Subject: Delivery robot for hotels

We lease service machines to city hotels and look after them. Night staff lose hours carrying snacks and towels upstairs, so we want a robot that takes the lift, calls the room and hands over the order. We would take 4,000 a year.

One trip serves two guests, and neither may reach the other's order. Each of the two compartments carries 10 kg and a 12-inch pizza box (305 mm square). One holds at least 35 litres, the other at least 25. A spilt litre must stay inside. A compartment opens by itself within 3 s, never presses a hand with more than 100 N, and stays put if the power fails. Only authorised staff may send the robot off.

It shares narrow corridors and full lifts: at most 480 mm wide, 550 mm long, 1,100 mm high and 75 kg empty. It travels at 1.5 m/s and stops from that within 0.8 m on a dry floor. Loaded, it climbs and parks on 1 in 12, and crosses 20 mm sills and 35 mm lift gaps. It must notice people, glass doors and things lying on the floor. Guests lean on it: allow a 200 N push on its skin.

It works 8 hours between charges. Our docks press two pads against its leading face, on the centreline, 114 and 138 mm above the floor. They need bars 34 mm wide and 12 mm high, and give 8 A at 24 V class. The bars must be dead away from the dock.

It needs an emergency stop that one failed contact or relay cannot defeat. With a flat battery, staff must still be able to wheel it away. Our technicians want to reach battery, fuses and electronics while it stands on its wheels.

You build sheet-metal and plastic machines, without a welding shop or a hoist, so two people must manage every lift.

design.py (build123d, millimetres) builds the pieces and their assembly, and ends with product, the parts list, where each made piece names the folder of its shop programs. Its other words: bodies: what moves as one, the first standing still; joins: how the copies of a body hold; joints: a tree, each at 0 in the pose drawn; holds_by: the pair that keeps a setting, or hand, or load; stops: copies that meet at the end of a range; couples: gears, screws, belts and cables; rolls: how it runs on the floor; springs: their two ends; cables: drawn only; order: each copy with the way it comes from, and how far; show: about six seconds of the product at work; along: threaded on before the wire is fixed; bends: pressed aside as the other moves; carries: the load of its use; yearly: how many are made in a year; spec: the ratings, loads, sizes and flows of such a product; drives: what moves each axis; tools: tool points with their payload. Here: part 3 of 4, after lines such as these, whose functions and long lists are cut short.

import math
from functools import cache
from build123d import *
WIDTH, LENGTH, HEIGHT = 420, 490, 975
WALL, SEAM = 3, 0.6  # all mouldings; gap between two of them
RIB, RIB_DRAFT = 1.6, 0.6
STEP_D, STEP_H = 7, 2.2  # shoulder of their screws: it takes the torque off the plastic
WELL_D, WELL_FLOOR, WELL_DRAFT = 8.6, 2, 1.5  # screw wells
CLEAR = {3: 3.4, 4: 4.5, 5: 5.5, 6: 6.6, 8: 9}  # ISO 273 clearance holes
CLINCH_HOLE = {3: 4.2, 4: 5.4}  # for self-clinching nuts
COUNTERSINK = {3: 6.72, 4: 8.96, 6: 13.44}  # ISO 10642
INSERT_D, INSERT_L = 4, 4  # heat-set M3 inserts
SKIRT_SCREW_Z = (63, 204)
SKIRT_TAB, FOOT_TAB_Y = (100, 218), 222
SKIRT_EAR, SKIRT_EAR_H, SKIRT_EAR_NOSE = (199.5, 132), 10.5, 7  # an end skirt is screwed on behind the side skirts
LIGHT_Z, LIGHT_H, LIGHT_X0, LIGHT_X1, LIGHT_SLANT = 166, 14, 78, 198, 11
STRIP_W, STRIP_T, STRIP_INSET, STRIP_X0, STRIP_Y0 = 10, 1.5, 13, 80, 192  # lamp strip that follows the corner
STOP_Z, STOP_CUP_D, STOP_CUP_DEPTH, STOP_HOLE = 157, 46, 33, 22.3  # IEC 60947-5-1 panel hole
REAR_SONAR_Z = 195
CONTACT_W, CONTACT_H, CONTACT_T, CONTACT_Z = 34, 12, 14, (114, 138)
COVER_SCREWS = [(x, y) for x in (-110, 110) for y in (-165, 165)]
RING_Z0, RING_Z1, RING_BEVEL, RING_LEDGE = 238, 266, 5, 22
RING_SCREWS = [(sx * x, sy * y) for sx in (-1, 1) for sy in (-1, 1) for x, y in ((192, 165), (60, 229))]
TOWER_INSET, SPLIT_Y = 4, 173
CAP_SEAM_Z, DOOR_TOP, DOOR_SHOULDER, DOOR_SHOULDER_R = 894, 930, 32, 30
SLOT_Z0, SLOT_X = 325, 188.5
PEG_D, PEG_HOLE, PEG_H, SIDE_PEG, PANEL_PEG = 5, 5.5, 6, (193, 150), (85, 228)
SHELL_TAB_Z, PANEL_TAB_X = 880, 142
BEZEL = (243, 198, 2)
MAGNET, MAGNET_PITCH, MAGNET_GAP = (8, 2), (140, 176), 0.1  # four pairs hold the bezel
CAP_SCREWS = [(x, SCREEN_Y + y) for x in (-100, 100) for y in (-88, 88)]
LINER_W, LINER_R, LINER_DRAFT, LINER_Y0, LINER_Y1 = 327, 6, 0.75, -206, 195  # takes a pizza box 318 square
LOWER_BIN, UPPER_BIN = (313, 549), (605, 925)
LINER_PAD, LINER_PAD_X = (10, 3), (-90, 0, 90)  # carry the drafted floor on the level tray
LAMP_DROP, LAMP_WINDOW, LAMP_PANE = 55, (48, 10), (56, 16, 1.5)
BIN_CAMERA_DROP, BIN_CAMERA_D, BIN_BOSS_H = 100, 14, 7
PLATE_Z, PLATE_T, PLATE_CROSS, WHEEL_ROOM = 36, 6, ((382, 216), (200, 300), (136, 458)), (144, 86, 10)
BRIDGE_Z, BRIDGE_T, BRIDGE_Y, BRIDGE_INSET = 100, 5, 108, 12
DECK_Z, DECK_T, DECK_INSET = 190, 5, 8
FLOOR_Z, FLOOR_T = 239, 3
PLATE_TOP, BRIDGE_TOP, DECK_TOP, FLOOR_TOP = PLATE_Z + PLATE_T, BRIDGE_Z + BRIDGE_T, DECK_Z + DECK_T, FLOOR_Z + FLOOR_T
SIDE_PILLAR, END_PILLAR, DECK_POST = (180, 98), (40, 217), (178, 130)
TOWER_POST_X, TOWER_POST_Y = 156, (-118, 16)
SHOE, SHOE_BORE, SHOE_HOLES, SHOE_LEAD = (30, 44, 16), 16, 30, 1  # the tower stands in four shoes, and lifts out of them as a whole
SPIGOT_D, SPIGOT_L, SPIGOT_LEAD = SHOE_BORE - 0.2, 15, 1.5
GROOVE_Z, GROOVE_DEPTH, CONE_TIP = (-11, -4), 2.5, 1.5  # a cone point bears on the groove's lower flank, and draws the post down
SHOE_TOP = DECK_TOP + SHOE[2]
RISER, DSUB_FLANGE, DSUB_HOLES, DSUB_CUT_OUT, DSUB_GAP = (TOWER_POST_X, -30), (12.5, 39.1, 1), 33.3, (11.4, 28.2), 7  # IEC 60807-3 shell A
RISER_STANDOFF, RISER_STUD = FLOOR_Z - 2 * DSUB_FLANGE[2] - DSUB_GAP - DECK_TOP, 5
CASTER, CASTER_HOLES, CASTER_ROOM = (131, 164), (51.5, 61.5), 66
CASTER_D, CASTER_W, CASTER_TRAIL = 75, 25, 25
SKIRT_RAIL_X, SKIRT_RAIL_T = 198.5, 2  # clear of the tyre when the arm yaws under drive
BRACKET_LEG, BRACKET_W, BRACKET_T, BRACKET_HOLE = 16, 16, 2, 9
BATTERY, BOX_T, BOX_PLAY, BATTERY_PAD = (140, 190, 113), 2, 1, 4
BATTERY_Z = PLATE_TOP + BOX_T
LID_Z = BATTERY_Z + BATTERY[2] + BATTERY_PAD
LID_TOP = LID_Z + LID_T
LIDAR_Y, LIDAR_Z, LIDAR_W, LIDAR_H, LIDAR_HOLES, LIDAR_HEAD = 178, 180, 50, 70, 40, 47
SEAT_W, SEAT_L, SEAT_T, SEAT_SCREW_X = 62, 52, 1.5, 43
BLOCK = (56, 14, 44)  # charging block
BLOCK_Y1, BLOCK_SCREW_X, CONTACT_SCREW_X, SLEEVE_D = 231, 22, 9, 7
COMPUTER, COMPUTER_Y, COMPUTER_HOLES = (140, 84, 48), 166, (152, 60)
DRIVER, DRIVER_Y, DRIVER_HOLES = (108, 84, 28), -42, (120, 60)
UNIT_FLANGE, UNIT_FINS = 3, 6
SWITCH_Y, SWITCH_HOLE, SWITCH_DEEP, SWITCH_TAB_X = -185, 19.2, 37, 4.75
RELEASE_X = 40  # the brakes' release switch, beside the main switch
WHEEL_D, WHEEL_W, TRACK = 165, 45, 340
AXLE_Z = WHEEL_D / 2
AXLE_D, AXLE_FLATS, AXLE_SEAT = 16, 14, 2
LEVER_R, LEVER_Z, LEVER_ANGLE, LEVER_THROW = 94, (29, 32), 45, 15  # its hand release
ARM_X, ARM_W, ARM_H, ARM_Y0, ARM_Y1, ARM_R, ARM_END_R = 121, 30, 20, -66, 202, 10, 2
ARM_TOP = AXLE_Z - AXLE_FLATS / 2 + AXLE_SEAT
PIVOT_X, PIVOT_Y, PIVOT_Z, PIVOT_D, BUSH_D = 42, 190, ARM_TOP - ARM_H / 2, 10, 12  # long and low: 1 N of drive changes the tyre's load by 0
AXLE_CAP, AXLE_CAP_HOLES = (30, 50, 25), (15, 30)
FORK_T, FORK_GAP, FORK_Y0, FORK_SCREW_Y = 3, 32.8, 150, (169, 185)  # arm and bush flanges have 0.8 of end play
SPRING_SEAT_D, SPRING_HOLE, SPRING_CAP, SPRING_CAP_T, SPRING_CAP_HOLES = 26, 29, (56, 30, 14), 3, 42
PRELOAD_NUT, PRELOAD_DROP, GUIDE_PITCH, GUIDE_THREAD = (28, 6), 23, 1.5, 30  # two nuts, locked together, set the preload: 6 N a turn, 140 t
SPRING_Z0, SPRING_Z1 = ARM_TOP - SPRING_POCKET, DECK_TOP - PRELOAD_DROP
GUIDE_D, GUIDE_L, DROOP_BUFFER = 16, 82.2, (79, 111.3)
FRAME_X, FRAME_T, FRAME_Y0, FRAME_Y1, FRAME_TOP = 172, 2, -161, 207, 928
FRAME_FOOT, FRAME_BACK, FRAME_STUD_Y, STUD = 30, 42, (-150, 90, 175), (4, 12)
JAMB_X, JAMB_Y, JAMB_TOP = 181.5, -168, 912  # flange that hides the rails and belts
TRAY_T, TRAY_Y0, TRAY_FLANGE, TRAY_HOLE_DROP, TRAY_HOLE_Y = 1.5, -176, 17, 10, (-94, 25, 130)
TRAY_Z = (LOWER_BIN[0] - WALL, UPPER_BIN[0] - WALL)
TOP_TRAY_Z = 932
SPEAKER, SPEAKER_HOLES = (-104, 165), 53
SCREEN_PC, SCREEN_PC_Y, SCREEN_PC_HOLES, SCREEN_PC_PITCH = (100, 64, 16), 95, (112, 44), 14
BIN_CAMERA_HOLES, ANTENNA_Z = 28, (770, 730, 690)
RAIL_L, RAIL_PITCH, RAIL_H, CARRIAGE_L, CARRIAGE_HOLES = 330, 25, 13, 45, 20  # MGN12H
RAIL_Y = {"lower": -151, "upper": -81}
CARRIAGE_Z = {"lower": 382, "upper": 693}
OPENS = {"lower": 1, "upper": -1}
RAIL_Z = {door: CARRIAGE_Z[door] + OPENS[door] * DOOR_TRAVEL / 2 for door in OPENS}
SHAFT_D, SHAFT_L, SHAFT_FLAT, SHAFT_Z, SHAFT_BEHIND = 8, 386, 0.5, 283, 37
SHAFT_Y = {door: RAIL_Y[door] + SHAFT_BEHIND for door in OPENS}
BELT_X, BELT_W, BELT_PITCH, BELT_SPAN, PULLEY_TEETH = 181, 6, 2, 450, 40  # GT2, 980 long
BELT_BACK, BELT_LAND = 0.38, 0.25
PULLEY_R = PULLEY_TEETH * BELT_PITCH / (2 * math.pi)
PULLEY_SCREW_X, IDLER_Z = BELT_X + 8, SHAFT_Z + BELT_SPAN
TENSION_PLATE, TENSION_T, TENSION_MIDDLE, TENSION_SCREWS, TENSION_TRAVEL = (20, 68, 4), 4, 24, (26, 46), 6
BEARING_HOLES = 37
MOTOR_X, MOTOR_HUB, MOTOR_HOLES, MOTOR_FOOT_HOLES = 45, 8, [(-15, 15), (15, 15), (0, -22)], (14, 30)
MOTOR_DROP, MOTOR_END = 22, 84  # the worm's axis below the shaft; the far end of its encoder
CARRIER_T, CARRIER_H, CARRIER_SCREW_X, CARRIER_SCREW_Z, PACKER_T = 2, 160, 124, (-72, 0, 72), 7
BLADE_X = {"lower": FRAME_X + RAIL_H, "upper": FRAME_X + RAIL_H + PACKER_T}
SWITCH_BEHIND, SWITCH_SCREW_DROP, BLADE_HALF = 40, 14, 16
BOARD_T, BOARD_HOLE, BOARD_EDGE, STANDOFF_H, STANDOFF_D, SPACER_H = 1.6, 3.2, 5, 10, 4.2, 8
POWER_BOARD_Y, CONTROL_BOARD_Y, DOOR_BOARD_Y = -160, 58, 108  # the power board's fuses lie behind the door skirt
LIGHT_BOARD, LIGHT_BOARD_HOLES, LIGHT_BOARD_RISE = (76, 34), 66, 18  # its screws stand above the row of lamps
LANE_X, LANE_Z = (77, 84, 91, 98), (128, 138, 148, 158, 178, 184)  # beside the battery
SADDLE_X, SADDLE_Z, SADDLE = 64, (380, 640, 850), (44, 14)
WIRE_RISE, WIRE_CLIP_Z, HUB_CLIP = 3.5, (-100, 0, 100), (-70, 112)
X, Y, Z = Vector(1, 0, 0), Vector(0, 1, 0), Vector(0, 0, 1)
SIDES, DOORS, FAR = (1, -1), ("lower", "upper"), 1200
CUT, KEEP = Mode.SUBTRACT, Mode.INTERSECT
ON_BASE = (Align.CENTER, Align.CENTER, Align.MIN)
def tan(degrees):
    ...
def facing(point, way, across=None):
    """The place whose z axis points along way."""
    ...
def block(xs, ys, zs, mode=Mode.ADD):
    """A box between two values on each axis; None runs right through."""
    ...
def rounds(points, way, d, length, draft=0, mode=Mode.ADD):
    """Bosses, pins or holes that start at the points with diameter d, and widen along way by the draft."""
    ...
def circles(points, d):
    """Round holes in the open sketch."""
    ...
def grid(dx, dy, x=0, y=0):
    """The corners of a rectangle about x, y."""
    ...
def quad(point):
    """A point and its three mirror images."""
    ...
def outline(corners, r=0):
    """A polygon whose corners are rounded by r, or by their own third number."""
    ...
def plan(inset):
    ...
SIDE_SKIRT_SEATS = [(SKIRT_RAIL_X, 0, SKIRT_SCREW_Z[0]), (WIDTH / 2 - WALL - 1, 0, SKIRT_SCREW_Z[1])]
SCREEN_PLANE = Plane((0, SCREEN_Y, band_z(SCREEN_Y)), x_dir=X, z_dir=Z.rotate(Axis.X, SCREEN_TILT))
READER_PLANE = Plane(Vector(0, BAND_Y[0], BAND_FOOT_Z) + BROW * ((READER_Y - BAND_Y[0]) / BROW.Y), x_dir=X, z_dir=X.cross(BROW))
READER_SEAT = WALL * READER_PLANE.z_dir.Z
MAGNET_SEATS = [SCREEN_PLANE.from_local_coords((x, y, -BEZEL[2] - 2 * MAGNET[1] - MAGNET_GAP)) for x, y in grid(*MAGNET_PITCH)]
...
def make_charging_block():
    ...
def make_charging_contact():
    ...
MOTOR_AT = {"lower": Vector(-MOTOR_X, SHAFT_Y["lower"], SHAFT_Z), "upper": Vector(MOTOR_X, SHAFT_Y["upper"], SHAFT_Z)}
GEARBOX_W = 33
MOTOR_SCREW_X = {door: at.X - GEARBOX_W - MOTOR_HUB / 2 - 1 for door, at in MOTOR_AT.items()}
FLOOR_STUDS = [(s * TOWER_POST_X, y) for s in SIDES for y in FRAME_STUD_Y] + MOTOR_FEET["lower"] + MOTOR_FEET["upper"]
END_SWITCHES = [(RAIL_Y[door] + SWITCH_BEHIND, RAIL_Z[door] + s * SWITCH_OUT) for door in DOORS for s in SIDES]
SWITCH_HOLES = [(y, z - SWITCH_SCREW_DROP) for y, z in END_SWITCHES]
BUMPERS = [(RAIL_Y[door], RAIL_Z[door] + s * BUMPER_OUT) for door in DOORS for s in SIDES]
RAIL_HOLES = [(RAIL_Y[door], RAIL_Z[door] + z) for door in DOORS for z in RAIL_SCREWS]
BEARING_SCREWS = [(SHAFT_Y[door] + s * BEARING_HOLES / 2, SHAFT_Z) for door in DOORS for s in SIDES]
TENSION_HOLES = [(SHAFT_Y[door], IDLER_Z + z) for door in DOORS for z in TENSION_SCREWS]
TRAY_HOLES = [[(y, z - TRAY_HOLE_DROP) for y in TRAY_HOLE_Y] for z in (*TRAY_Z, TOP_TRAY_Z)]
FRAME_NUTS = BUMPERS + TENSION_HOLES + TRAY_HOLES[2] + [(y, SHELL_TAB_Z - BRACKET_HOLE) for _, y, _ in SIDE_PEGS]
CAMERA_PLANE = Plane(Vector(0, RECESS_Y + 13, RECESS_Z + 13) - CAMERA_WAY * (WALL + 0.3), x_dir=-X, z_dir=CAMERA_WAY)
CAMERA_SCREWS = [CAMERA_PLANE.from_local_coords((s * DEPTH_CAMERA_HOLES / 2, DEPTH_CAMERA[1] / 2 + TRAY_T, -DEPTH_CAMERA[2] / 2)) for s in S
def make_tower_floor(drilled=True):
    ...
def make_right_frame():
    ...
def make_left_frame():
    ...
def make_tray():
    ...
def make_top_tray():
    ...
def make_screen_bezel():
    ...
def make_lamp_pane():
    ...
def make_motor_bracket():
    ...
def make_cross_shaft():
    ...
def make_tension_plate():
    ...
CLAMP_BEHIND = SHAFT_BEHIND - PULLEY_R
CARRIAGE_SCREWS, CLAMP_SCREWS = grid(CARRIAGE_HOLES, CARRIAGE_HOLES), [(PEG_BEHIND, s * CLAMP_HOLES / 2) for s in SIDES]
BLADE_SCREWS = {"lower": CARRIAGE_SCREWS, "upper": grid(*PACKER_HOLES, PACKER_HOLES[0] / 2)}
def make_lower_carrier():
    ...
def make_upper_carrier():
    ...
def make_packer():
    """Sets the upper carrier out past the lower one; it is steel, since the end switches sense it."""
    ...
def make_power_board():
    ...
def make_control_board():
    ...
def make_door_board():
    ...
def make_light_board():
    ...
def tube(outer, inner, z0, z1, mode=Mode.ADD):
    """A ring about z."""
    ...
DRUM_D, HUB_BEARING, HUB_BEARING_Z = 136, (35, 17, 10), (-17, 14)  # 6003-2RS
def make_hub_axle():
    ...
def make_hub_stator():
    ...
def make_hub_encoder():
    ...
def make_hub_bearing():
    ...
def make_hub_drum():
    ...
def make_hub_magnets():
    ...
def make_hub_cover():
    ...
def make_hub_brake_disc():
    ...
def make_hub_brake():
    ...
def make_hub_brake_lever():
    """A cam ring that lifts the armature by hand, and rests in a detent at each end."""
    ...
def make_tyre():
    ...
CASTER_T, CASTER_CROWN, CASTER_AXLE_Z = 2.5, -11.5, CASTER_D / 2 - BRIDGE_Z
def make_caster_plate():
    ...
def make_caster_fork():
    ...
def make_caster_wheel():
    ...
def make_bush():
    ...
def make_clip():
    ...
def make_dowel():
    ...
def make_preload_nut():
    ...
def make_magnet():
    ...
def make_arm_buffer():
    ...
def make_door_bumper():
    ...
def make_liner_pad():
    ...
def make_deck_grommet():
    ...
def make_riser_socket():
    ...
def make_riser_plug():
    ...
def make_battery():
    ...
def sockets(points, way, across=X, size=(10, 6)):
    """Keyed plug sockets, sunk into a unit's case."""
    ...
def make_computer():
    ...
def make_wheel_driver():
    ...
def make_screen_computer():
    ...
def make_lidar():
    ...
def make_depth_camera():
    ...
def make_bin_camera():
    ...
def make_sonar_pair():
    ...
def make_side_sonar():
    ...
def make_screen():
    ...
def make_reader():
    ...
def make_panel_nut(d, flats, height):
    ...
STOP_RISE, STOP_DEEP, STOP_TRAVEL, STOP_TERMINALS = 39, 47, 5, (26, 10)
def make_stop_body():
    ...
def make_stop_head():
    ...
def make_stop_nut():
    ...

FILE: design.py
def make_stop_contacts():
    with BuildPart() as contacts:
        block((-19, 19), (-14, 14), (-21, -13))
        block((-19, 19), (-10, 10), (-STOP_DEEP, -21))
        rounds([(x, y, -STOP_DEEP) for x, y in grid(*STOP_TERMINALS)], Z, 5.5, 2, mode=CUT)  # screw terminals
    return contacts.part


def make_main_switch():
    with BuildPart() as switch:
        tube(22, 0, 0, 2)
        tube(19, 0, -16, 0)
        tube(17, 0, -30, -16)
        tube(15, 14.5, 1, 2, CUT)
        for x in (-SWITCH_TAB_X, SWITCH_TAB_X):
            block((x - 0.25, x + 0.25), (-1.4, 1.4), (-SWITCH_DEEP, -30))
    return switch.part


def make_ring_terminal():
    with BuildPart() as terminal:
        tube(8, 0, 0, 0.8)
        block((0, 12), (-2, 2), (0, 0.8))
        rounds([(8, 0, 2.6)], X, 5, 9)
        Hole(4.3 / 2)
    return terminal.part


def make_speaker():
    with BuildPart() as speaker:
        with BuildSketch():
            RectangleRounded(66, 66, 8)
            circles(grid(SPEAKER_HOLES, SPEAKER_HOLES), 3.6)
        extrude(amount=2)
        Cone(30, 20, 19, align=ON_BASE)
        tube(45, 0, 19, 33)
        Cone(27, 8, 14, align=ON_BASE, mode=CUT)
    return speaker.part


def rail_section(play=0):
    half = [(6 + play, -play), (6 + play, 3.6), (5 + play, 4.6), (5 + play, 5.4), (6 + play, 6.4), (6 + play, 8 + play)]
    return Plane.YZ * outline(half + [(-y, z) for y, z in half[::-1]])


def make_rail():
    with BuildPart() as rail:
        extrude(rail_section(), RAIL_L / 2, both=True)
        with Locations((0, 0, 8)):
            with GridLocations(RAIL_PITCH, 0, RAIL_L // RAIL_PITCH, 1):
                CounterBoreHole(3.5 / 2, 3, 4.5)
    return rail.part


def make_carriage():
    with BuildPart() as carriage:
        block((-16.2, 16.2), (-13.5, 13.5), (3, RAIL_H))
        block((-CARRIAGE_L / 2, CARRIAGE_L / 2), (-13, 13), (3, RAIL_H - 0.5))
        extrude(rail_section(0.1), CARRIAGE_L, both=True, mode=CUT)
        rounds([(x, y, RAIL_H) for x, y in grid(CARRIAGE_HOLES, CARRIAGE_HOLES)], -Z, 3, 3.5, mode=CUT)
    return carriage.part


def make_door_motor():
    with BuildPart() as motor:
        with BuildSketch():
            with Locations((0, -8)):
                RectangleRounded(44, 60, 6)
        extrude(amount=-GEARBOX_W)
        rounds([(MOTOR_END - 10, -MOTOR_DROP, -GEARBOX_W / 2)], -X, 31.5, 54)
        rounds([(MOTOR_END, -MOTOR_DROP, -GEARBOX_W / 2)], -X, 28, 10)  # Hall encoder
        sockets([(MOTOR_END, -MOTOR_DROP, -GEARBOX_W / 2)], X, Y)
        tube(14.1, 0, -GEARBOX_W, 0, CUT)
        tube(20.1, 0, -20.1, -11.9, CUT)
        rounds([(x, y, 0) for x, y in MOTOR_HOLES], -Z, 4, 8, mode=CUT)
    return motor.part


def make_door_motor_output():
    with BuildPart() as sleeve:
        tube(14, SHAFT_D, -GEARBOX_W - 1, 0)
        tube(20, SHAFT_D, -20, -12)  # the worm wheel's hub
        tube(18, SHAFT_D, -GEARBOX_W - 1 - MOTOR_HUB, -GEARBOX_W - 1)
        rounds([(0, 0, -GEARBOX_W - 1 - MOTOR_HUB / 2)], Y, 4, 10, mode=CUT)
    return sleeve.part


def belt_wheel(bore, hub_d, hub_from, hub_to):
    r = PULLEY_R - BELT_LAND
    with BuildPart() as wheel:
        with BuildSketch(Plane.XY.offset(-3.5)):
            Circle(r)
            with PolarLocations(r, PULLEY_TEETH, 180 / PULLEY_TEETH):
                Rectangle(1.5, 1.2, mode=CUT)
        extrude(amount=7)
        for z in (-4.5, 3.5):
            tube(28, 0, z, z + 1)
        tube(hub_d, 0, hub_from, hub_to)
        Hole(bore / 2)
    return wheel.part


def make_pulley():
    with BuildPart() as pulley:
        add(belt_wheel(SHAFT_D, 18, 4.5, 11.5))
        rounds([(0, 0, PULLEY_SCREW_X - BELT_X)], X, 4, 10, mode=CUT)
    return pulley.part


def make_idler():
    return belt_wheel(5.05, 8, -4.9, 4.9)


def make_idler_screw():
    with BuildPart() as screw:
        tube(4, 0, -8, 0)
        tube(5, 0, 0, 10)
        tube(9, 0, 10, 14)
        hexagon_socket(2.5, 14, 2)
    return screw.part


def make_belt():
    with BuildPart() as belt:
        with BuildSketch():
            with Locations((BELT_SPAN / 2, 0)):
                SlotCenterToCenter(BELT_SPAN, 2 * (PULLEY_R + BELT_BACK))
                SlotCenterToCenter(BELT_SPAN, 2 * (PULLEY_R - BELT_LAND), mode=CUT)
        extrude(amount=BELT_W / 2, both=True)
    return belt.part

def make_shaft_bearing():
    with BuildPart() as housing:
        with BuildSketch():
            SlotOverall(48, 13)
            circles([(s * BEARING_HOLES / 2, 0) for s in SIDES], CLEAR[4])
        extrude(amount=4)
        tube(27, 0, 0, 9)
        tube(14.1, 0, 0, 9, CUT)
        tube(18.1, 0, 2.9, 7.1, CUT)
    return housing.part


BEARING_GRUB = 12


def make_shaft_bearing_ring():
    with BuildPart() as ring:
        tube(14, SHAFT_D, 1, 15)
        tube(18, SHAFT_D, 3, 7)
        rounds([(0, 0, BEARING_GRUB)], X, 3, 10, mode=CUT)
    return ring.part


END_SWITCH_H, END_SWITCH_TAIL = 11.5, 20


def make_end_switch():
    with BuildPart() as switch:
        block((-END_SWITCH_TAIL, 4), (-4, 4), (0, 7.5))
        block((-4, 4), (-4, 4), (0, END_SWITCH_H))
        rounds([(-SWITCH_SCREW_DROP, 0, 0)], Z, BOARD_HOLE, END_SWITCH_H, mode=CUT)
    return switch.part


BRUSH_L, BRUSH_T = 274, 1.5


def make_slot_brush():
    front = SEAM + 0.5 - SPLIT_Y
    with BuildPart() as brush:
        with BuildSketch():
            add(outline([(SLOT_X, front), (WIDTH, front), (WIDTH, front + 10), (SLOT_X, front + 10)]))
            add(plan(TOWER_INSET + WALL + BRUSH_T), mode=CUT)  # adhesive foot
            add(outline([(SLOT_X, front), (WIDTH, front), (WIDTH, front + BRUSH_T), (SLOT_X, front + BRUSH_T)]))
            add(plan(TOWER_INSET + WALL), mode=KEEP)
        extrude(amount=BRUSH_L / 2, both=True)
    return brush.part


JAMB_BRUSH_L = CAP_SEAM_Z - SLOT_Z0 - BRUSH_L


def make_jamb_brush():
    """Closes the slot beside the upper compartment; the lower door's carrier runs through it."""
    with BuildPart() as brush:
        block((FRAME_X + FRAME_T, BLADE_X["upper"] - 1), (JAMB_Y - BRUSH_T, JAMB_Y), (-JAMB_BRUSH_L / 2, JAMB_BRUSH_L / 2))
    return brush.part


def make_light_strip():
    with BuildPart() as strip:
        extrude(plan(STRIP_INSET - STRIP_T) - plan(STRIP_INSET), STRIP_W / 2, both=True)
        block((STRIP_X0, FAR), (STRIP_Y0, FAR), None, KEEP)
    return strip.part


def make_antenna():
    with BuildPart() as antenna:
        Box(70, 16, 1, align=ON_BASE)
        block((-35, -29), (-3, 3), (0, 4))
    return antenna.part


def hexagon_socket(flats, top, depth):
    with BuildSketch(Plane.XY.offset(top)) as key:
        RegularPolygon(flats / 2, 6, major_radius=False)
    extrude(key.sketch, -depth, mode=CUT)


# head diameter, head height, key
HEADS = {
    "ISO7380": {3: (5.7, 1.65, 2), 4: (7.6, 2.2, 2.5), 5: (9.5, 2.75, 3), 6: (10.5, 3.3, 4), 8: (14, 4.4, 5)},
    "ISO4762": {3: (5.5, 3, 2.5), 4: (7, 4, 3), 5: (8.5, 5, 4)},
    "ISO10642": {d: (COUNTERSINK[d], 0, key) for d, key in ((3, 2), (4, 2.5), (6, 4))},
    "STEP": {4: (12, 2, 2.5)},
    "ISO4026": {3: (0, 0, 1.5), 4: (0, 0, 2)},
    "TAPPING": {2.9: (5.5, 2.4, 0), 4.2: (8, 3.1, 0)},
}


@cache
def make_screw(standard, d, length):
    head, height, key = HEADS[standard][d]
    with BuildPart() as screw:
        tube(d, 0, -length - STEP_H * (standard == "STEP"), 0)
        chamfer(screw.edges().sort_by(Axis.Z)[0], d * (0.1 if key else 0.38))
        if standard == "STEP":
            tube(STEP_D, 0, -STEP_H, 0)
        if standard == "ISO10642":
            rounds([(0, 0, 0)], -Z, head, (head - d) / 2, -45)
        if height:
            tube(head, 0, 0, height)
            fillet(screw.edges().sort_by(Axis.Z)[-1], height * (0.1 if standard == "ISO4762" else 0.8))
        if key:
            hexagon_socket(key, height, 0.6 * height or d / 2)
        else:
            with Locations((0, 0, height)):
                for turn in (0, 90):
                    Box(d, d / 4, height, rotation=(0, 0, turn), mode=CUT)
    return screw.part


CONE_SCREW = (6, 10)


def make_cone_screw():
    d, length = CONE_SCREW
    with BuildPart() as screw:
        tube(d, 0, -length, 0)
        chamfer(screw.edges().sort_by(Axis.Z)[0], (d - CONE_TIP) / 2)
        hexagon_socket(d / 2, 0, 3.5)
    return screw.part


def make_insert():
    with BuildPart() as insert:
        tube(INSERT_D, 3, -INSERT_L, 0)
    return insert.part


def make_clinch_nut(d):
    with BuildPart() as nut:
        tube(CLINCH_HOLE[d], d, -0.9, 0)
        tube({3: 6.3, 4: 7.9}[d], d, 0, d / 2)
    return nut.part


def make_stud():
    with BuildPart() as stud:
        tube(STUD[0], 0, 0, STUD[1])
        chamfer(stud.edges().sort_by(Axis.Z)[-1], EDGE_BREAK)
    return stud.part


def make_nut(d, flats, height, locking=0):
    """locking: the height over a nylon ring."""
    with BuildPart() as nut:
        with BuildSketch():
            RegularPolygon(flats / 2, 6, major_radius=False)
        extrude(amount=height)
        if locking:
            tube(0.88 * flats, 0, 0, locking)
        Hole(d / 2)
    return nut.part


def hexagon_bar(length, flats=5.5):
    with BuildPart() as bar:
        Cylinder(0.59 * flats, length, align=ON_BASE)
        chamfer(bar.edges().filter_by(GeomType.CIRCLE), 0.08 * flats)
        with BuildSketch():
            RegularPolygon(flats / 2, 6, major_radius=False, rotation=30)
        extrude(amount=length, mode=KEEP)
    return bar.part


def make_board_spacer():
    with BuildPart() as spacer:
        add(hexagon_bar(SPACER_H))
        Hole(3 / 2)
    return spacer.part


def make_riser_standoff():
    with BuildPart() as standoff:
        add(hexagon_bar(RISER_STANDOFF))
        tube(3, 0, -RISER_STUD, 0)
        tube(3, 0, RISER_STANDOFF - 6, RISER_STANDOFF, CUT)
    return standoff.part


def make_contact_sleeve():
    """Carries the current and the screw's force through the block, so that no plastic is in the contact."""
    with BuildPart() as sleeve:
        tube(SLEEVE_D, 4.3, -BLOCK[1], 0)
    return sleeve.part


def lead_clip(d, rise, foot):
    """A self-adhesive clip for one lead that runs along x."""
    with BuildPart() as clip:
        Box(foot, foot, 1, align=ON_BASE)
        Box(foot / 2, d + 2, rise + d / 2 + 1, align=ON_BASE)
        rounds([(-foot, 0, rise)], X, d + 0.1, 2 * foot, mode=CUT)
        block(None, (-d / 3, d / 3), (rise, FAR), CUT)
    return clip.part


def make_wire_clip():
    return lead_clip(2, WIRE_RISE, 10)


def make_motor_lead_clip():
    return lead_clip(6, LANE_X[1] - BOX_X, 20)


def make_cable_saddle():
    with BuildPart() as saddle:
        Box(SADDLE[0] + 3, 16, 1, align=ON_BASE)
        Box(SADDLE[0] + 3, 5, SADDLE[1] + 1.2, align=ON_BASE)
        block((-SADDLE[0] / 2, SADDLE[0] / 2), None, (1, SADDLE[1]), CUT)
    return saddle.part


def make_standoff():
    with BuildPart() as standoff:
        tube(STANDOFF_D, 3, 0, STANDOFF_H)
    return standoff.part


# ---------------------------------------------------------------- places


def up(points, z):
    return [facing((x, y, z), Z, X) for x, y in points]


def down(points, z):
    return [facing((x, y, z), -Z, X) for x, y in points]


def on_frame(side, points, x=FRAME_X, out=1):
    """Places at (y, z) on one side frame, facing out or in, their x axis upright."""
    return [facing((side * x, y, z), X * (side * out), Z) for y, z in points]


def on_frames(points, x=FRAME_X, out=1):
    return on_frame(1, points, x, out) + on_frame(-1, points, x, out)


def shifted(places, z):
    return [place * Pos(0, 0, z) for place in places]


HAND = {1: "right", -1: "left"}
ENDS = {"front": Rot(0, 0, 0), "rear": Rot(0, 0, 180)}
HANDS = [Rot(0, turn, 0) for turn in (0, 180)]
HUBS = [facing((s * TRACK / 2, 0, AXLE_Z), X * -s, Z) for s in SIDES]
CASTERS = up(quad(CASTER), BRIDGE_Z)
STOP = facing((0, STOP_CUP_DEPTH - LENGTH / 2, STOP_Z), -Y, X)
MAIN_SWITCH, RELEASE_SWITCH = (facing((x, SWITCH_Y, PLATE_Z), -Z, X) for x in (0, RELEASE_X))
REAR_SONAR = Plane((0, 0.2 - LENGTH / 2, REAR_SONAR_Z), x_dir=X, z_dir=-Y)
BLOCK_Y0 = BLOCK_Y1 - BLOCK[1]
TERMINALS = [facing((CONTACT_SCREW_X, BLOCK_Y0, z), -Y, X) for z in CONTACT_Z]
BOARD_Z = {"bridge": BRIDGE_TOP + SPACER_H, "lid": LID_TOP + SPACER_H, "floor": FLOOR_Z + STANDOFF_H}
BINS = {"lower": LOWER_BIN, "upper": UPPER_BIN}
CORNER_LIGHTS = [Pos(0, 0, LIGHT_Z) * Rot(over, 0, 0) * turn for over in (0, 180) for turn in HANDS]
BIN_LIGHTS = [facing((0, LINER_Y1 + BIN_BOSS_H, span[1] - LAMP_DROP - LIGHT_BOARD_RISE), -Y, X) for span in BINS.values()]
BIN_CAMERAS = [facing((0, LINER_Y1 + BIN_BOSS_H, span[1] - BIN_CAMERA_DROP), -Y, X) for span in BINS.values()]
MOTORS = [facing(MOTOR_AT[door], X, Y) for door in DOORS]
SHAFT_AXES, IDLER_AXES = ([(SHAFT_Y[door], z) for door in DOORS] for z in (SHAFT_Z, IDLER_Z))
CLAMPS = [facing((s * BLADE_X["lower"], RAIL_Y[door] + CLAMP_BEHIND, CARRIAGE_Z[door]), X * s, Y) for s in SIDES for door in DOORS]
FRAME_BRACKETS = {s: [*[facing((s * FRAME_X, y, SHELL_TAB_Z), X * s, Y * s) for _, y, _ in SIDE_PEGS], facing((s * PANEL_TAB_X, FRAME_Y1, SHELL_TAB_Z), Y, -X)] for s in SIDES}
BRACKETS = [
    Pos(0, FOOT_TAB_Y + BRACKET_HOLE, PLATE_TOP),
    *[Location((s * SIDE_SKIRT_SEATS[1][0], 0, DECK_TOP), -90 * s) for s in SIDES],
    *FRAME_BRACKETS[1],
    *FRAME_BRACKETS[-1],
    *[Location((s * SKIRT_EAR[0], t * SKIRT_EAR[1], DECK_TOP), -90 * s) for t in SIDES for s in SIDES],
    *[Location((s * RING_BRACKET_X, 0, FLOOR_TOP), -90 * s) for s in SIDES],
]
CONE_REACH = SPIGOT_D / 2 + GROOVE_Z[0] + (SHOE[2] + CONE_TIP) / 2  # from a post's axis to its set screw's tip


def blade_screws(door, holes):
    return on_frames([(RAIL_Y[door] + u, CARRIAGE_Z[door] + v) for u, v in holes], BLADE_X[door] + CARRIER_T)


def board_screws(places, pitch):
    return [place * facing((s * pitch / 2, 0, -BOARD_T), -Z) for place in places for s in SIDES]


# Every self-clinching nut, by its thread and by the sheet that it is pressed into.
NUTS = {
    3: {
        **{f"{HAND[s].title()} frame-1": on_frame(s, RAIL_HOLES + (SWITCH_HOLES if s > 0 else []), FRAME_X - FRAME_T, -1) for s in SIDES},
        "Top tray-1": down(grid(*SCREEN_PC_HOLES, 0, SCREEN_PC_Y), TOP_TRAY_Z - TRAY_T),
    },
    4: {
        **{f"{HAND[s].title()} frame-1": [*on_frame(s, FRAME_NUTS, FRAME_X - FRAME_T, -1), *on_frame(s, BEARING_SCREWS), facing((s * PANEL_TAB_X, FRAME_Y1 - FRAME_T, SHELL_TAB_Z - BRACKET_HOLE), -Y)] for s in SIDES},
        **{f"Tray-{k + 1}": on_frames(TRAY_HOLES[k], FRAME_X - FRAME_T - TRAY_T, -1) + [facing((x, y + WALL + TRAY_T, z), Y) for x, y, z in apron_screws(span)] for k, span in enumerate(BINS.values())},
        "Top tray-1": down(CAP_SCREWS, TOP_TRAY_Z - TRAY_T),
        "Battery box-1": down(LID_SCREWS, LID_Z - BOX_T),
        "Battery lid-1": down(DRIVER_SCREWS, LID_Z),
        **{f"Shell bracket-{n}": [place * facing((0, -BRACKET_T, BRACKET_HOLE), -Y)] for n, place in enumerate(BRACKETS, 1)},
        **{f"Skirt rail-{n}": on_frame(s, [(0, SKIRT_SCREW_Z[0])], SKIRT_RAIL_X - SKIRT_RAIL_T, -1) for n, s in enumerate(SIDES, 1)},
    },
}

# Every screw, by its size and by what it fastens. Those that go into steel or aluminium are set with thread locker.
SCREWS = {
    ("ISO7380", 8, 20): {f"{end} casters": [turn * place for place in up(CASTER_SCREWS, BRIDGE_TOP)] for end, turn in ENDS.items()},
    ("ISO10642", 6, 16): {"shoes": down(SHOE_SCREWS, DECK_Z)},
    ("ISO7380", 6, 16): {
        "pillars": down(quad(SIDE_PILLAR), PLATE_Z - SKIRT_RAIL_T) + down(quad(END_PILLAR), PLATE_Z),
        **{f"{end} posts": [turn * place for place in down(DECK_POSTS[:2], BRIDGE_Z)] for end, turn in ENDS.items()},
        "bridges": up(PILLARS, BRIDGE_TOP),
        "tower": up(TOWER_POSTS, FLOOR_TOP + FRAME_T),
        "deck": up(DECK_POSTS, DECK_TOP),
    },
    ("ISO7380", 6, 10): {"forks": up(FORK_SCREWS, PLATE_TOP + FORK_T)},
    ("ISO4762", 5, 30): {f"{HAND[s]} axle": down(grid(*AXLE_CAP_HOLES, s * ARM_X), ARM_TOP - ARM_H + AXLE_SEAT) for s in SIDES},
    ("ISO7380", 5, 8): {"battery box": up(BOX_SCREWS, PLATE_TOP + BOX_T)},
    ("ISO7380", 4, 16): {"charging block": down(BLOCK_SCREWS, BRIDGE_Z)},
    ("ISO7380", 4, 20): {"contacts": shifted(TERMINALS, 0.8) + [place * Pos(-2 * CONTACT_SCREW_X, 0, 0) for place in TERMINALS]},
    ("ISO7380", 4, 12): {f"{HAND[s]} guide": up([spring], DECK_TOP + SPRING_CAP_T) for s, spring in zip(SIDES, SPRINGS)},
    ("STEP", 4, 5): {
        "skirt tabs": down(quad(SKIRT_TAB), DECK_Z - STEP_H),
        "foot tab": down([(0, -FOOT_TAB_Y)], PLATE_Z - STEP_H),
        "panel shell": up([seat[:2] for seat in PANEL_TABS], SHELL_TAB_Z + STEP_H),
        "side shells": up(quad(SIDE_TABS[0]), SHELL_TAB_Z + STEP_H),
    },
    ("ISO7380", 4, 8): {
        "computer": up(COMPUTER_SCREWS, BRIDGE_TOP + UNIT_FLANGE),
        "wheel driver": up(DRIVER_SCREWS, LID_TOP + UNIT_FLANGE),
        "battery lid": up(LID_SCREWS, LID_TOP),
        "spring caps": up(SPRING_CAP_SCREWS, DECK_TOP + SPRING_CAP_T),
        "deck brackets": up(DECK_BRACKET_SCREWS, DECK_TOP + BRACKET_T),
        "lidar seat": down(SEAT_SCREWS, DECK_Z - SEAT_T),
        "cover": up(COVER_SCREWS, DECK_TOP + WELL_FLOOR),
        **{f"{door} motor": [place * Pos(x, y, FRAME_T) for x, y in MOTOR_HOLES] for door, place in zip(DOORS, MOTORS)},
        **{f"{HAND[s]} tension plates": on_frame(s, TENSION_HOLES, FRAME_X + TENSION_T) for s in SIDES},
        "bearings": on_frames(BEARING_SCREWS, FRAME_X - FRAME_T - 4, -1),
        "aprons": [facing(point, -Y) for span in BINS.values() for point in apron_screws(span)],
    },
    ("ISO10642", 4, 8): {"ring sides": on_frames([(0, FLOOR_TOP + BRACKET_HOLE)], RING_SIDE_X)},
    ("ISO7380", 4, 6): {
        "skirt ears": [turn * facing(seat + out * (RIB + (BRACKET_W + SKIRT_EAR_NOSE) * tan(RIB_DRAFT)), out) for turn in ENDS.values() for seat, out in EAR_SEATS],
        "ring brackets": up(RING_BRACKET_SCREWS, FLOOR_TOP + BRACKET_T),
        "plate bracket": up([(0, FOOT_TAB_Y)], PLATE_TOP + BRACKET_T),
        "panel skirt": [facing((0, FOOT_TAB_Y + BRACKET_HOLE + WELL_FLOOR, PLATE_TOP + BRACKET_HOLE), Y)],
        "side skirts": [facing((s * (x + WELL_FLOOR), y, z), X * s) for s in SIDES for x, y, z in SIDE_SKIRT_SEATS],
        "trays": on_frames(TRAY_HOLES[0] + TRAY_HOLES[1]),
        **{f"{HAND[s]} brackets": [place * Pos(0, -BRACKET_HOLE, BRACKET_T) for place in FRAME_BRACKETS[s]] for s in SIDES},
        "top tray": on_frames([(y, TOP_TRAY_Z - TRAY_HOLE_DROP) for y in TRAY_HOLE_Y], FRAME_X + TRAY_T),
        "cap": up(CAP_SCREWS, TOP_TRAY_Z + WELL_FLOOR),
    },
    ("ISO4762", 3, 8): {f"{HAND[s]} rails": on_frame(s, RAIL_HOLES, FRAME_X + 3.5) for s in SIDES},
    ("ISO7380", 3, 12): {"right switches": on_frame(1, SWITCH_HOLES, FRAME_X + 7.5)},
    ("ISO10642", 3, 10): {"upper packers": shifted(blade_screws("upper", CARRIAGE_SCREWS), -CARRIER_T)},
    ("ISO7380", 3, 8): {"upper carriages": blade_screws("upper", BLADE_SCREWS["upper"]), "bridge spacers": down(BRIDGE_SPACERS, BRIDGE_Z)},
    ("ISO7380", 3, 6): {
        "lid spacers": down(LID_SPACERS, LID_Z),
        "lidar": down(grid(LIDAR_HOLES, LIDAR_HOLES, 0, LIDAR_Y), LIDAR_Z - SEAT_T),
        "door board": up(FLOOR_STANDOFFS, BOARD_Z["floor"] + BOARD_T),
        "screen computer": up(grid(*SCREEN_PC_HOLES, 0, SCREEN_PC_Y), TOP_TRAY_Z + 2),
        **{f"{door} door": [facing((x, y + CARRIER_T, z), Y) for x, y, z in door_screws(door)] for door in DOORS},
    },
    ("ISO7380", 3, 5): {
        "power board": up(BRIDGE_SPACERS, BOARD_Z["bridge"] + BOARD_T),
        "control board": up(LID_SPACERS, BOARD_Z["lid"] + BOARD_T),
        "riser sockets": up(RISER_SCREWS, DECK_TOP + RISER_STANDOFF + DSUB_FLANGE[2]),
        "riser plugs": down(RISER_SCREWS, FLOOR_Z - DSUB_FLANGE[2]),
        "speaker": up(grid(SPEAKER_HOLES, SPEAKER_HOLES, *SPEAKER), FLOOR_TOP + 2),
        "lower carriages": blade_screws("lower", CARRIAGE_SCREWS),
        "depth camera": [facing(point, CAMERA_PLANE.y_dir) for point in CAMERA_SCREWS],
    },
    ("ISO4026", 4, 5): {
        **{f"{door} hub": up([(MOTOR_SCREW_X[door], SHAFT_Y[door])], SHAFT_Z + SHAFT_D / 2 - SHAFT_FLAT + 5) for door in DOORS},
        **{f"{door} pulleys": up([(s * PULLEY_SCREW_X, SHAFT_Y[door]) for s in SIDES], SHAFT_Z + SHAFT_D / 2 - SHAFT_FLAT + 5) for door in DOORS},
    },
    ("ISO4026", 3, 3): {f"{door} rings": up([(s * (FRAME_X - FRAME_T - BEARING_GRUB), SHAFT_Y[door]) for s in SIDES], SHAFT_Z + SHAFT_D / 2 + 3) for door in DOORS},
    ("TAPPING", 4.2, 13): {"waist ring": down(RING_SCREWS, FLOOR_Z), "liners": [facing((x, FRAME_Y1, z), Y) for span in BINS.values() for x, _, z in liner_bosses(span)]},
    ("TAPPING", 2.9, 16): {"upper clamps": blade_screws("upper", CLAMP_SCREWS)},
    ("TAPPING", 2.9, 9.5): {
        "lower clamps": blade_screws("lower", CLAMP_SCREWS),
        **{f"{end} lights": [turn * facing(seat, -Y) for s in SIDES for seat in light_screws(s)] for end, turn in ENDS.items()},
        **{f"{door} bin": board_screws([BIN_LIGHTS[k]], LIGHT_BOARD_HOLES) + board_screws([BIN_CAMERAS[k]], BIN_CAMERA_HOLES) for k, door in enumerate(DOORS)},
    },
}
SCREW_KINDS = {"ISO7380": "Button screw M", "ISO4762": "Cap screw M", "ISO10642": "Countersunk screw M", "STEP": "Shoulder screw M", "ISO4026": "Set screw M", "TAPPING": "Tapping screw "}


def screw_name(standard, d, length):
    return f"{SCREW_KINDS[standard]}{d}x{length}"


def screws(*size):
    return [place * make_screw(*size) for places in SCREWS[size].values() for place in places]


def copies(piece, places):
    return [place * piece for place in places]


if __name__ == "__main__":
    assembly = Compound(children=[
        Pos(0, 0, PLATE_Z) * make_bottom_plate(),  # Bottom plate-1
        *copies(make_pillar(), up(PILLARS, PLATE_TOP)),  # Pillar
        *copies(make_skirt_rail(), [Pos(0, 0, PLATE_Z) * turn for turn in ENDS.values()]),  # Skirt rail
        *copies(make_caster_bridge(), [Pos(0, 0, BRIDGE_Z) * turn for turn in ENDS.values()]),  # Caster bridge
        *copies(make_deck_post(), up(DECK_POSTS, BRIDGE_TOP)),  # Deck post
        Pos(0, 0, DECK_Z) * make_deck(),  # Deck-1
        *copies(make_post_shoe(), [facing((s * TOWER_POST_X, y, DECK_TOP), Z, X * s) for s in SIDES for y in TOWER_POST_Y]),  # Post shoe
        *copies(make_cone_screw(), on_frames([(y, DECK_TOP + SHOE[2] / 2) for y in TOWER_POST_Y], TOWER_POST_X + CONE_REACH + CONE_SCREW[1])),  # Cone screw
        *copies(make_tower_post(), up(TOWER_POSTS, SHOE_TOP)),  # Tower post
        *copies(make_shell_bracket(), BRACKETS),  # Shell bracket
        *copies(make_caster_plate(), CASTERS),  # Caster plate
        *copies(make_caster_fork(), CASTERS),  # Caster fork
        *copies(make_caster_wheel(), [place * facing((0, -CASTER_TRAIL, CASTER_AXLE_Z), X) for place in CASTERS]),  # Caster wheel
        *copies(make_pivot_fork(), [Pos(s * PIVOT_X, 0, PLATE_TOP) for s in SIDES]),  # Pivot fork
        *copies(make_dowel(), up(FORK_DOWELS, PLATE_Z)),  # Dowel
        *copies(make_pivot_pin(), on_frames([(PIVOT_Y, PIVOT_Z)], PIVOT_X + FORK_W / 2, -1)),  # Pivot pin
        *copies(make_clip(), [facing((s * (PIVOT_X + FORK_W / 2 - CLIP_AT), PIVOT_Y, PIVOT_Z), X * -s, -Z) for s in SIDES]),  # Clip
        *copies(make_swing_arm(), [Pos(0, 0, PIVOT_Z) * turn for turn in HANDS]),  # Swing arm
        *copies(make_bush(), [facing((s * PIVOT_X + t * ARM_W / 2, PIVOT_Y, PIVOT_Z), X * t) for s in SIDES for t in SIDES]),  # Bush
        *copies(make_axle_cap(), [Pos(s * ARM_X, 0, AXLE_CAP_Z) for s in SIDES]),  # Axle cap
        *copies(make_spring(), up(SPRINGS, SPRING_Z0)),  # Spring
        *copies(make_spring_cap(), up(SPRINGS, DECK_TOP)),  # Spring cap
        *copies(make_spring_guide(), down(SPRINGS, DECK_TOP)),  # Spring guide
        *copies(make_preload_nut(), [Pos(x, y, SPRING_Z1 + k * PRELOAD_NUT[1]) for x, y in SPRINGS for k in (0, 1)]),  # Preload nut
        *copies(make_arm_buffer(), up(DROOP_BUFFERS, PLATE_TOP) + down(SPRINGS, DECK_TOP - GUIDE_L)),  # Arm buffer
        *copies(make_hub_axle(), HUBS),  # Hub axle
        *copies(make_hub_stator(), HUBS),  # Hub stator
        *copies(make_hub_encoder(), HUBS),  # Hub encoder
        *copies(make_hub_bearing(), [hub * Pos(0, 0, z) for hub in HUBS for z in HUB_BEARING_Z]),  # Hub bearing
        *copies(make_hub_drum(), HUBS),  # Hub drum
        *copies(make_hub_magnets(), HUBS),  # Hub rotor
        *copies(make_hub_cover(), HUBS),  # Hub cover
        *copies(make_hub_brake_disc(), HUBS),  # Hub brake disc
        *copies(make_hub_brake(), HUBS),  # Hub brake
        *copies(make_hub_brake_lever(), [hub * Rot(0, 0, LEVER_ANGLE) for hub in HUBS]),  # Hub brake lever
        *copies(make_tyre(), HUBS),  # Tyre
        Pos(0, 0, PLATE_TOP) * make_battery_box(),  # Battery box-1
        Pos(0, 0, BATTERY_Z) * make_battery(),  # Battery-1
        Pos(0, 0, LID_Z - PAD_T) * make_battery_pad(),  # Battery pad-1
        Pos(0, 0, LID_Z) * make_battery_lid(),  # Battery lid-1
        *copies(make_board_spacer(), up(LID_SPACERS, LID_TOP) + up(BRIDGE_SPACERS, BRIDGE_TOP)),  # Board spacer
        *copies(make_standoff(), up(FLOOR_STANDOFFS, FLOOR_Z)),  # Standoff
        Pos(0, POWER_BOARD_Y, BOARD_Z["bridge"]) * make_power_board(),  # Power board-1
        Pos(0, CONTROL_BOARD_Y, BOARD_Z["lid"]) * make_control_board(),  # Control board-1
        Pos(0, DOOR_BOARD_Y, BOARD_Z["floor"]) * make_door_board(),  # Door board-1
        *copies(make_light_board(), shifted(BIN_LIGHTS, -BOARD_T)),  # Light board
        *copies(make_strip_holder(), CORNER_LIGHTS),  # Strip holder
        *copies(make_light_strip(), CORNER_LIGHTS),  # LED strip
        Pos(0, COMPUTER_Y, BRIDGE_TOP) * make_computer(),  # Computer-1
        Pos(0, DRIVER_Y, LID_TOP) * make_wheel_driver(),  # Wheel driver-1
        Pos(0, BLOCK_SCREWS[0][1], BRIDGE_TOP) * make_charging_block(),  # Charging block-1
        *copies(make_charging_contact(), [facing((0, BLOCK_Y1, z), -Y, X) for z in CONTACT_Z]),  # Charging contact
        *copies(make_contact_sleeve(), TERMINALS),  # Contact sleeve
        *copies(make_ring_terminal(), TERMINALS),  # Ring terminal
        MAIN_SWITCH * make_main_switch(),  # Main switch-1

        MAIN_SWITCH * Pos(0, 0, -PLATE_T) * make_panel_nut(19, 22, 3),  # Main switch nut-1
        RELEASE_SWITCH * make_main_switch(),  # Release switch-1
        RELEASE_SWITCH * Pos(0, 0, -PLATE_T) * make_panel_nut(19, 22, 3),  # Release switch nut-1
        Pos(0, LIDAR_Y, LIDAR_Z) * make_lidar_seat(),  # Lidar seat-1
        Pos(0, LIDAR_Y, LIDAR_Z) * make_lidar(),  # Lidar-1
        *copies(make_deck_grommet(), up(DECK_RISERS, DECK_Z)),  # Deck grommet
        *copies(make_riser_standoff(), up(RISER_SCREWS, DECK_TOP)),  # Riser standoff
        *copies(make_riser_socket(), up(RISERS, DECK_TOP + RISER_STANDOFF)),  # Riser socket
        *copies(make_riser_plug(), down(RISERS, FLOOR_Z)),  # Riser plug
        ENDS["rear"] * make_door_skirt(),  # Door skirt-1
        make_panel_skirt(),  # Panel skirt-1
        *copies(make_side_skirt(), ENDS.values()),  # Side skirt
        *copies(make_right_diffuser(), ENDS.values()),  # Right diffuser
        *copies(make_left_diffuser(), ENDS.values()),  # Left diffuser
        STOP * make_stop_body(),  # Stop body-1
        STOP * make_stop_head(),  # Stop button-1
        STOP * Pos(0, 0, -WALL) * make_stop_nut(),  # Stop nut-1
        STOP * make_stop_contacts(),  # Stop contacts-1
        make_base_cover(),  # Base cover-1
        Pos(0, 0, FLOOR_Z) * make_tower_floor(),  # Tower floor-1
        make_waist_ring(),  # Waist ring-1
        *copies(make_sonar_pair(), [Location(plane) for plane in (*RING_SONARS, REAR_SONAR)]),  # Sonar pair
        *copies(make_side_sonar(), [Location(plane) for plane in SINGLE_SONARS]),  # Side sonar
        Pos(*SPEAKER, FLOOR_TOP) * make_speaker(),  # Speaker-1
        make_right_frame(),  # Right frame-1
        make_left_frame(),  # Left frame-1
        *copies(make_tray(), [Pos(0, 0, z) for z in TRAY_Z]),  # Tray
        Pos(0, 0, TOP_TRAY_Z) * make_top_tray(),  # Top tray-1
        *copies(make_clinch_nut(3), sum(NUTS[3].values(), [])),  # Clinch nut M3
        *copies(make_clinch_nut(4), sum(NUTS[4].values(), [])),  # Clinch nut M4
        *copies(make_stud(), up(FLOOR_STUDS, FLOOR_Z)),  # Stud
        *copies(make_nut(4, 7, 3.2, 5), up(FLOOR_STUDS, FLOOR_TOP + FRAME_T)),  # Lock nut
        *copies(make_nut(8, 13, 6.8, 9.2), [turn * place for turn in ENDS.values() for place in down(CASTER_SCREWS, BRIDGE_Z - CASTER_T)]),  # Caster nut
        *copies(make_nut(4, 7, 3.2), on_frames(IDLER_AXES, out=-1)),  # Idler nut
        *copies(make_liner_pad(), [place for z in TRAY_Z for place in down([(x, LINER_Y0 + LINER_PAD[1] / tan(LINER_DRAFT)) for x in LINER_PAD_X], z)]),  # Liner pad
        make_lower_liner(),  # Lower liner-1
        make_upper_liner(),  # Upper liner-1
        *copies(make_sill(), [Pos(0, LINER_Y0, span[0]) * Rot(LINER_DRAFT, 0, 0) * Pos(0, -LINER_Y0) for span in BINS.values()]),  # Sill
        *copies(make_lamp_pane(), [facing((0, LINER_Y1, span[1] - LAMP_DROP), Y, X) for span in BINS.values()]),  # Lamp pane
        *copies(make_bin_camera(), BIN_CAMERAS),  # Bin camera
        *copies(make_antenna(), [facing((0, LINER_Y1, z), Y, X) for z in ANTENNA_Z]),  # Antenna
        *copies(make_motor_bracket(), [Pos(MOTOR_AT[door]) for door in DOORS]),  # Motor bracket
        *copies(make_door_motor(), MOTORS),  # Door motor
        *copies(make_door_motor_output(), MOTORS),  # Door motor output
        *copies(make_cross_shaft(), [Pos(0, y, z) for y, z in SHAFT_AXES]),  # Cross shaft
        *copies(make_shaft_bearing(), [facing((s * (FRAME_X - FRAME_T), y, z), X * -s, Y) for s in SIDES for y, z in SHAFT_AXES]),  # Shaft bearing
        *copies(make_shaft_bearing_ring(), on_frames(SHAFT_AXES, FRAME_X - FRAME_T, -1)),  # Shaft bearing ring
        *copies(make_pulley(), on_frames(SHAFT_AXES, BELT_X)),  # Pulley
        *copies(make_belt(), on_frames(SHAFT_AXES, BELT_X)),  # Belt
        *copies(make_idler(), on_frames(IDLER_AXES, BELT_X)),  # Idler
        *copies(make_idler_screw(), on_frames(IDLER_AXES, FRAME_X + TENSION_T)),  # Idler screw
        *copies(make_tension_plate(), on_frames(IDLER_AXES)),  # Tension plate
        *copies(make_rail(), on_frames([(RAIL_Y[door], RAIL_Z[door]) for door in DOORS])),  # Rail
        *copies(make_carriage(), on_frames([(RAIL_Y[door], CARRIAGE_Z[door]) for door in DOORS])),  # Carriage
        *copies(make_door_bumper(), on_frames(BUMPERS)),  # Door bumper
        *copies(make_end_switch(), on_frame(1, END_SWITCHES)),  # End switch
        *copies(make_belt_clamp(), CLAMPS),  # Belt clamp
        *copies(make_belt_wedge(), CLAMPS),  # Belt wedge
        *copies(make_packer(), [facing((s * BLADE_X["lower"], RAIL_Y["upper"], CARRIAGE_Z["upper"]), X * s, Y) for s in SIDES]),  # Packer
        *copies(make_lower_carrier(), [Pos(0, 0, CARRIAGE_Z["lower"]) * turn for turn in HANDS]),  # Lower carrier
        *copies(make_upper_carrier(), [Pos(0, 0, CARRIAGE_Z["upper"]) * turn for turn in HANDS]),  # Upper carrier
        make_lower_door(),  # Lower door-1
        make_upper_door(),  # Upper door-1
        *copies(make_insert(), [facing(point, Y) for door in DOORS for point in door_screws(door)]),  # Door insert
        *copies(make_motor_lead_clip(), on_frames([HUB_CLIP], BOX_X)),  # Motor lead clip
        *copies(make_wire_clip(), on_frame(1, [(RAIL_Y[door] + SWITCH_BEHIND, RAIL_Z[door] + z) for door in DOORS for z in WIRE_CLIP_Z])),  # Wire clip
        *copies(make_cable_saddle(), [facing((s * SADDLE_X, LINER_Y1, z), Y, X) for z in SADDLE_Z for s in SIDES]),  # Cable saddle
        make_panel_shell(),  # Panel shell-1
        *copies(make_side_shell(), ENDS.values()),  # Side shell
        *copies(make_slot_brush(), [Pos(0, 0, SLOT_Z0 + BRUSH_L / 2) * turn for turn in HANDS]),  # Slot brush
        *copies(make_jamb_brush(), [Pos(0, 0, CAP_SEAM_Z - JAMB_BRUSH_L / 2) * turn for turn in HANDS]),  # Jamb brush
        Location(CAMERA_PLANE) * make_depth_camera(),  # Depth camera-1
        Pos(0, SCREEN_PC_Y, TOP_TRAY_Z) * make_screen_computer(),  # Screen computer-1
        make_top_cap(),  # Top cap-1
        Location(READER_PLANE) * make_reader(),  # Fingerprint reader-1
        Location(READER_PLANE.offset(-READER_SEAT)) * make_panel_nut(12, 15, 2.5),  # Reader nut-1
        Location(SCREEN_PLANE.offset(-BEZEL[2])) * make_screen(),  # Screen-1
        Location(SCREEN_PLANE.offset(-BEZEL[2])) * make_screen_bezel(),  # Screen bezel-1
        *copies(make_magnet(), [facing(seat, SCREEN_PLANE.z_dir) * Pos(0, 0, z) for z in (0, MAGNET[1] + MAGNET_GAP) for seat in MAGNET_SEATS]),  # Magnet
        *screws("ISO7380", 8, 20),  # Button screw M8x20
        *screws("ISO10642", 6, 16),  # Countersunk screw M6x16
        *screws("ISO7380", 6, 16),  # Button screw M6x16
        *screws("ISO7380", 6, 10),  # Button screw M6x10
        *screws("ISO4762", 5, 30),  # Cap screw M5x30
        *screws("ISO7380", 5, 8),  # Button screw M5x8
        *screws("ISO7380", 4, 20),  # Button screw M4x20
        *screws("ISO7380", 4, 16),  # Button screw M4x16
        *screws("ISO7380", 4, 12),  # Button screw M4x12
        *screws("STEP", 4, 5),  # Shoulder screw M4x5
        *screws("ISO7380", 4, 8),  # Button screw M4x8
        *screws("ISO10642", 4, 8),  # Countersunk screw M4x8
        *screws("ISO7380", 4, 6),  # Button screw M4x6
        *screws("ISO4762", 3, 8),  # Cap screw M3x8
        *screws("ISO7380", 3, 12),  # Button screw M3x12
        *screws("ISO10642", 3, 10),  # Countersunk screw M3x10
        *screws("ISO7380", 3, 8),  # Button screw M3x8
        *screws("ISO7380", 3, 6),  # Button screw M3x6
        *screws("ISO7380", 3, 5),  # Button screw M3x5
        *screws("ISO4026", 4, 5),  # Set screw M4x5
        *screws("ISO4026", 3, 3),  # Set screw M3x3
        *screws("TAPPING", 4.2, 13),  # Tapping screw 4.2x13
        *screws("TAPPING", 2.9, 16),  # Tapping screw 2.9x16
        *screws("TAPPING", 2.9, 9.5),  # Tapping screw 2.9x9.5
    ])


# ---------------------------------------------------------------- order of assembly


def names(piece, *numbers):
    return [f"{piece}-{n}" for n in numbers]


def first(piece, count):
    return names(piece, *range(1, count + 1))


def fasteners(*jobs):
    """Name and place of each screw that does one of these jobs."""
    found = {}
    for size, uses in SCREWS.items():
        listed = [(job, place) for job, places in uses.items() for place in places]
        found |= {f"{screw_name(*size)}-{n}": place for n, (job, place) in enumerate(listed, 1) if job in jobs}
    return found


def put(what, way, travel, **more):
    return {"put": [what] if isinstance(what, str) else list(what), "from": [round(v, 4) for v in way], "travel": travel, **more}


def nuts(sheet):
    """Name and place of each nut that is pressed into this copy."""
    found = {}
    for d, sheets in NUTS.items():
        listed = [(host, place) for host, places in sheets.items() for place in places]
        found |= {f"Clinch nut M{d}-{n}": place for n, (host, place) in enumerate(listed, 1) if host == sheet}
    return found


def by_sides(placed, travel, **more):
    """One step for each side from which these copies go in."""
    sides = {}
    for name, place in placed.items():
        sides.setdefault(tuple(round(v, 4) + 0 for v in place.z_axis.direction), []).append(name)
    return [put(group, way, travel, **more) for way, group in sides.items()]


def drive(*jobs, travel=20, **more):
    return by_sides(fasteners(*jobs), travel, **more)


def clinched(sheet):
    return [{"put": [sheet]}, *by_sides(nuts(sheet), 8)]


def aside(name, steps, way=None, travel=0, path=None):
    """Builds a group on the bench, then fits it."""
    return [{"group": name, "steps": steps}, {"put": ["@" + name], "path": path} if path else put("@" + name, way, travel)]


HUB_FIXED = [[f"Hub axle-{n}", f"Hub stator-{n}", f"Hub encoder-{n}", f"Hub brake-{n}", *names("Hub bearing", 2 * n - 1, 2 * n)] for n in (1, 2)]
HUB_TURNING = [[f"Hub drum-{n}", f"Hub rotor-{n}", f"Hub cover-{n}", f"Hub brake disc-{n}", f"Tyre-{n}"] for n in (1, 2)]
NUMBERED_SIDES, NUMBERED_DOORS = list(enumerate(SIDES, 1)), list(enumerate(DOORS, 1))
LEAVES = {door: [f"{door.title()} door-1", *first(f"{door.title()} carrier", 2), *names("Carriage", n, n + 2), *names("Belt clamp", n, n + 2), *names("Belt wedge", n, n + 2), *names("Door insert", *range(6 * n - 5, 6 * n + 1)),
                 *(first("Packer", 2) if door == "upper" else []), *fasteners(f"{door} door", f"{door} packers", f"{door} carriages", f"{door} clamps")] for n, door in NUMBERED_DOORS}
SADDLES = {"lower": first("Cable saddle", 2), "upper": names("Cable saddle", 3, 4, 5, 6)}
LIFT = PEG_H + 1  # a shell is lifted off its pegs
PANEL_TILT = {"at": [0, LENGTH / 2 - TOWER_INSET, RING_Z1], "axis": [-1, 0, 0], "angle": 3}  # the panel first leans out, clear of the depth camera


def with_nuts(sheets, way):
    return [step for sheet in sheets for step in aside(sheet.lower().replace("-", " "), clinched(sheet), way, 50)]


def suspension_steps(n, side):
    return [
        *aside(f"{HAND[side]} arm", [{"put": [f"Swing arm-{n}"]}, put(f"Bush-{2 * n - 1}", X, 15), put(f"Bush-{2 * n}", -X, 15)], Z, 80),
        put(f"Pivot pin-{n}", X * side, 50),
        put(f"Clip-{n}", Z, 25),
        put([*HUB_FIXED[n - 1], *HUB_TURNING[n - 1], f"Hub brake lever-{n}"], Z, 120),  # its leads pass nothing on the way in
        put(f"Axle cap-{n}", Z, 30),
        *drive(f"{HAND[side]} axle", travel=40),
    ]


def spring_steps(n, side):
    """The spring drops through the deck, which keeps it upright while its cap is pressed down."""
    steps = [{"put": [f"Spring guide-{n}"]}, *[put(f"Preload nut-{k}", Z, 30) for k in (2 * n - 1, 2 * n)], put(f"Spring cap-{n}", Z, 20), *drive(f"{HAND[side]} guide"), put(f"Arm buffer-{n + 2}", -Z, 10)]
    return [put(f"Spring-{n}", Z, 130), *aside(f"{HAND[side]} spring cap", steps, Z, 120)]


def bridge_steps(n, end, fittings):
    casters = [put([f"Caster {part}-{k}" for part in ("plate", "fork", "wheel")], -Z, 30) for k in (2 * n - 1, 2 * n)]
    steps = [{"put": [f"Caster bridge-{n}"]}, put(names("Deck post", 2 * n - 1, 2 * n), Z, 20), *drive(f"{end} posts"), *casters, *drive(f"{end} casters", travel=25), put(names("Caster nut", *range(8 * n - 7, 8 * n + 1)), -Z, 13)]
    return aside(f"{end} bridge", steps + fittings, path=[[0, 20 * SIDES[n - 1], 0], [0, 0, 200]])


def light_steps(n, end, inward):
    holders = [step for k in (2 * n - 1, 2 * n) for step in aside(f"corner light {k}", [{"put": [f"Strip holder-{k}"]}, put(f"LED strip-{k}", -inward, 50)], inward, 100)]
    return [put([f"Right diffuser-{n}", f"Left diffuser-{n}"], inward, 120), *holders, *drive(f"{end} lights")]


def clamp_steps(k, side, door):
    """The slack belt is lifted, the clamp is slipped behind it, and the wedge makes it fast to the belt."""
    return [{"put": [f"Belt clamp-{k}"], "path": [[0, 0, 90 * OPENS[door]], [0, PULLEY_R, 0], [40 * side, 0, 0]], "aside": {f"Belt-{k}": [(BELT_W + 2) * side, 0, 0]}}, put(f"Belt wedge-{k}", X * side, 15)]


def frame_steps(n, side):
    hand, out, pair = HAND[side], X * side, (2 * n - 1, 2 * n)
    steps = [
        *clinched(f"{hand.title()} frame-1"),
        *[put([f"Rail-{k}", f"Carriage-{k}"], out, 20) for k in pair],
        *drive(f"{hand} rails", aside={f"Carriage-{k}": [0, 0, 90 * OPENS[door]] for k, door in zip(pair, DOORS)}),
        put(names("Door bumper", *range(4 * n - 3, 4 * n + 1)), out, 20),
        *[step for k in pair for step in aside(f"tensioner {k}", [{"put": [f"Tension plate-{k}"]}, put(f"Idler-{k}", out, 20), put(f"Idler screw-{k}", out, 30), put(f"Idler nut-{k}", -out, 10)], out, 20)],
        *with_nuts(names("Shell bracket", 3 * n + 1, 3 * n + 2), out),
        *with_nuts(names("Shell bracket", 3 * n + 3), Y),
        *([put(first("End switch", 4) + first("Wire clip", 6), out, 20)] if side > 0 else []),
        put(f"Jamb brush-{n}", -Y, 10),
        *drive(f"{hand} tension plates", f"{hand} brackets", f"{hand} switches"),
    ]
    return aside(f"{hand} frame", steps, Z, 60)


def motor_steps(n, door):
    steps = [{"put": [f"Motor bracket-{n}"]}, put([f"Door motor-{n}", f"Door motor output-{n}"], -X, 20), *drive(f"{door} motor")]
    return aside(f"{door} drive", steps, Z, 700)
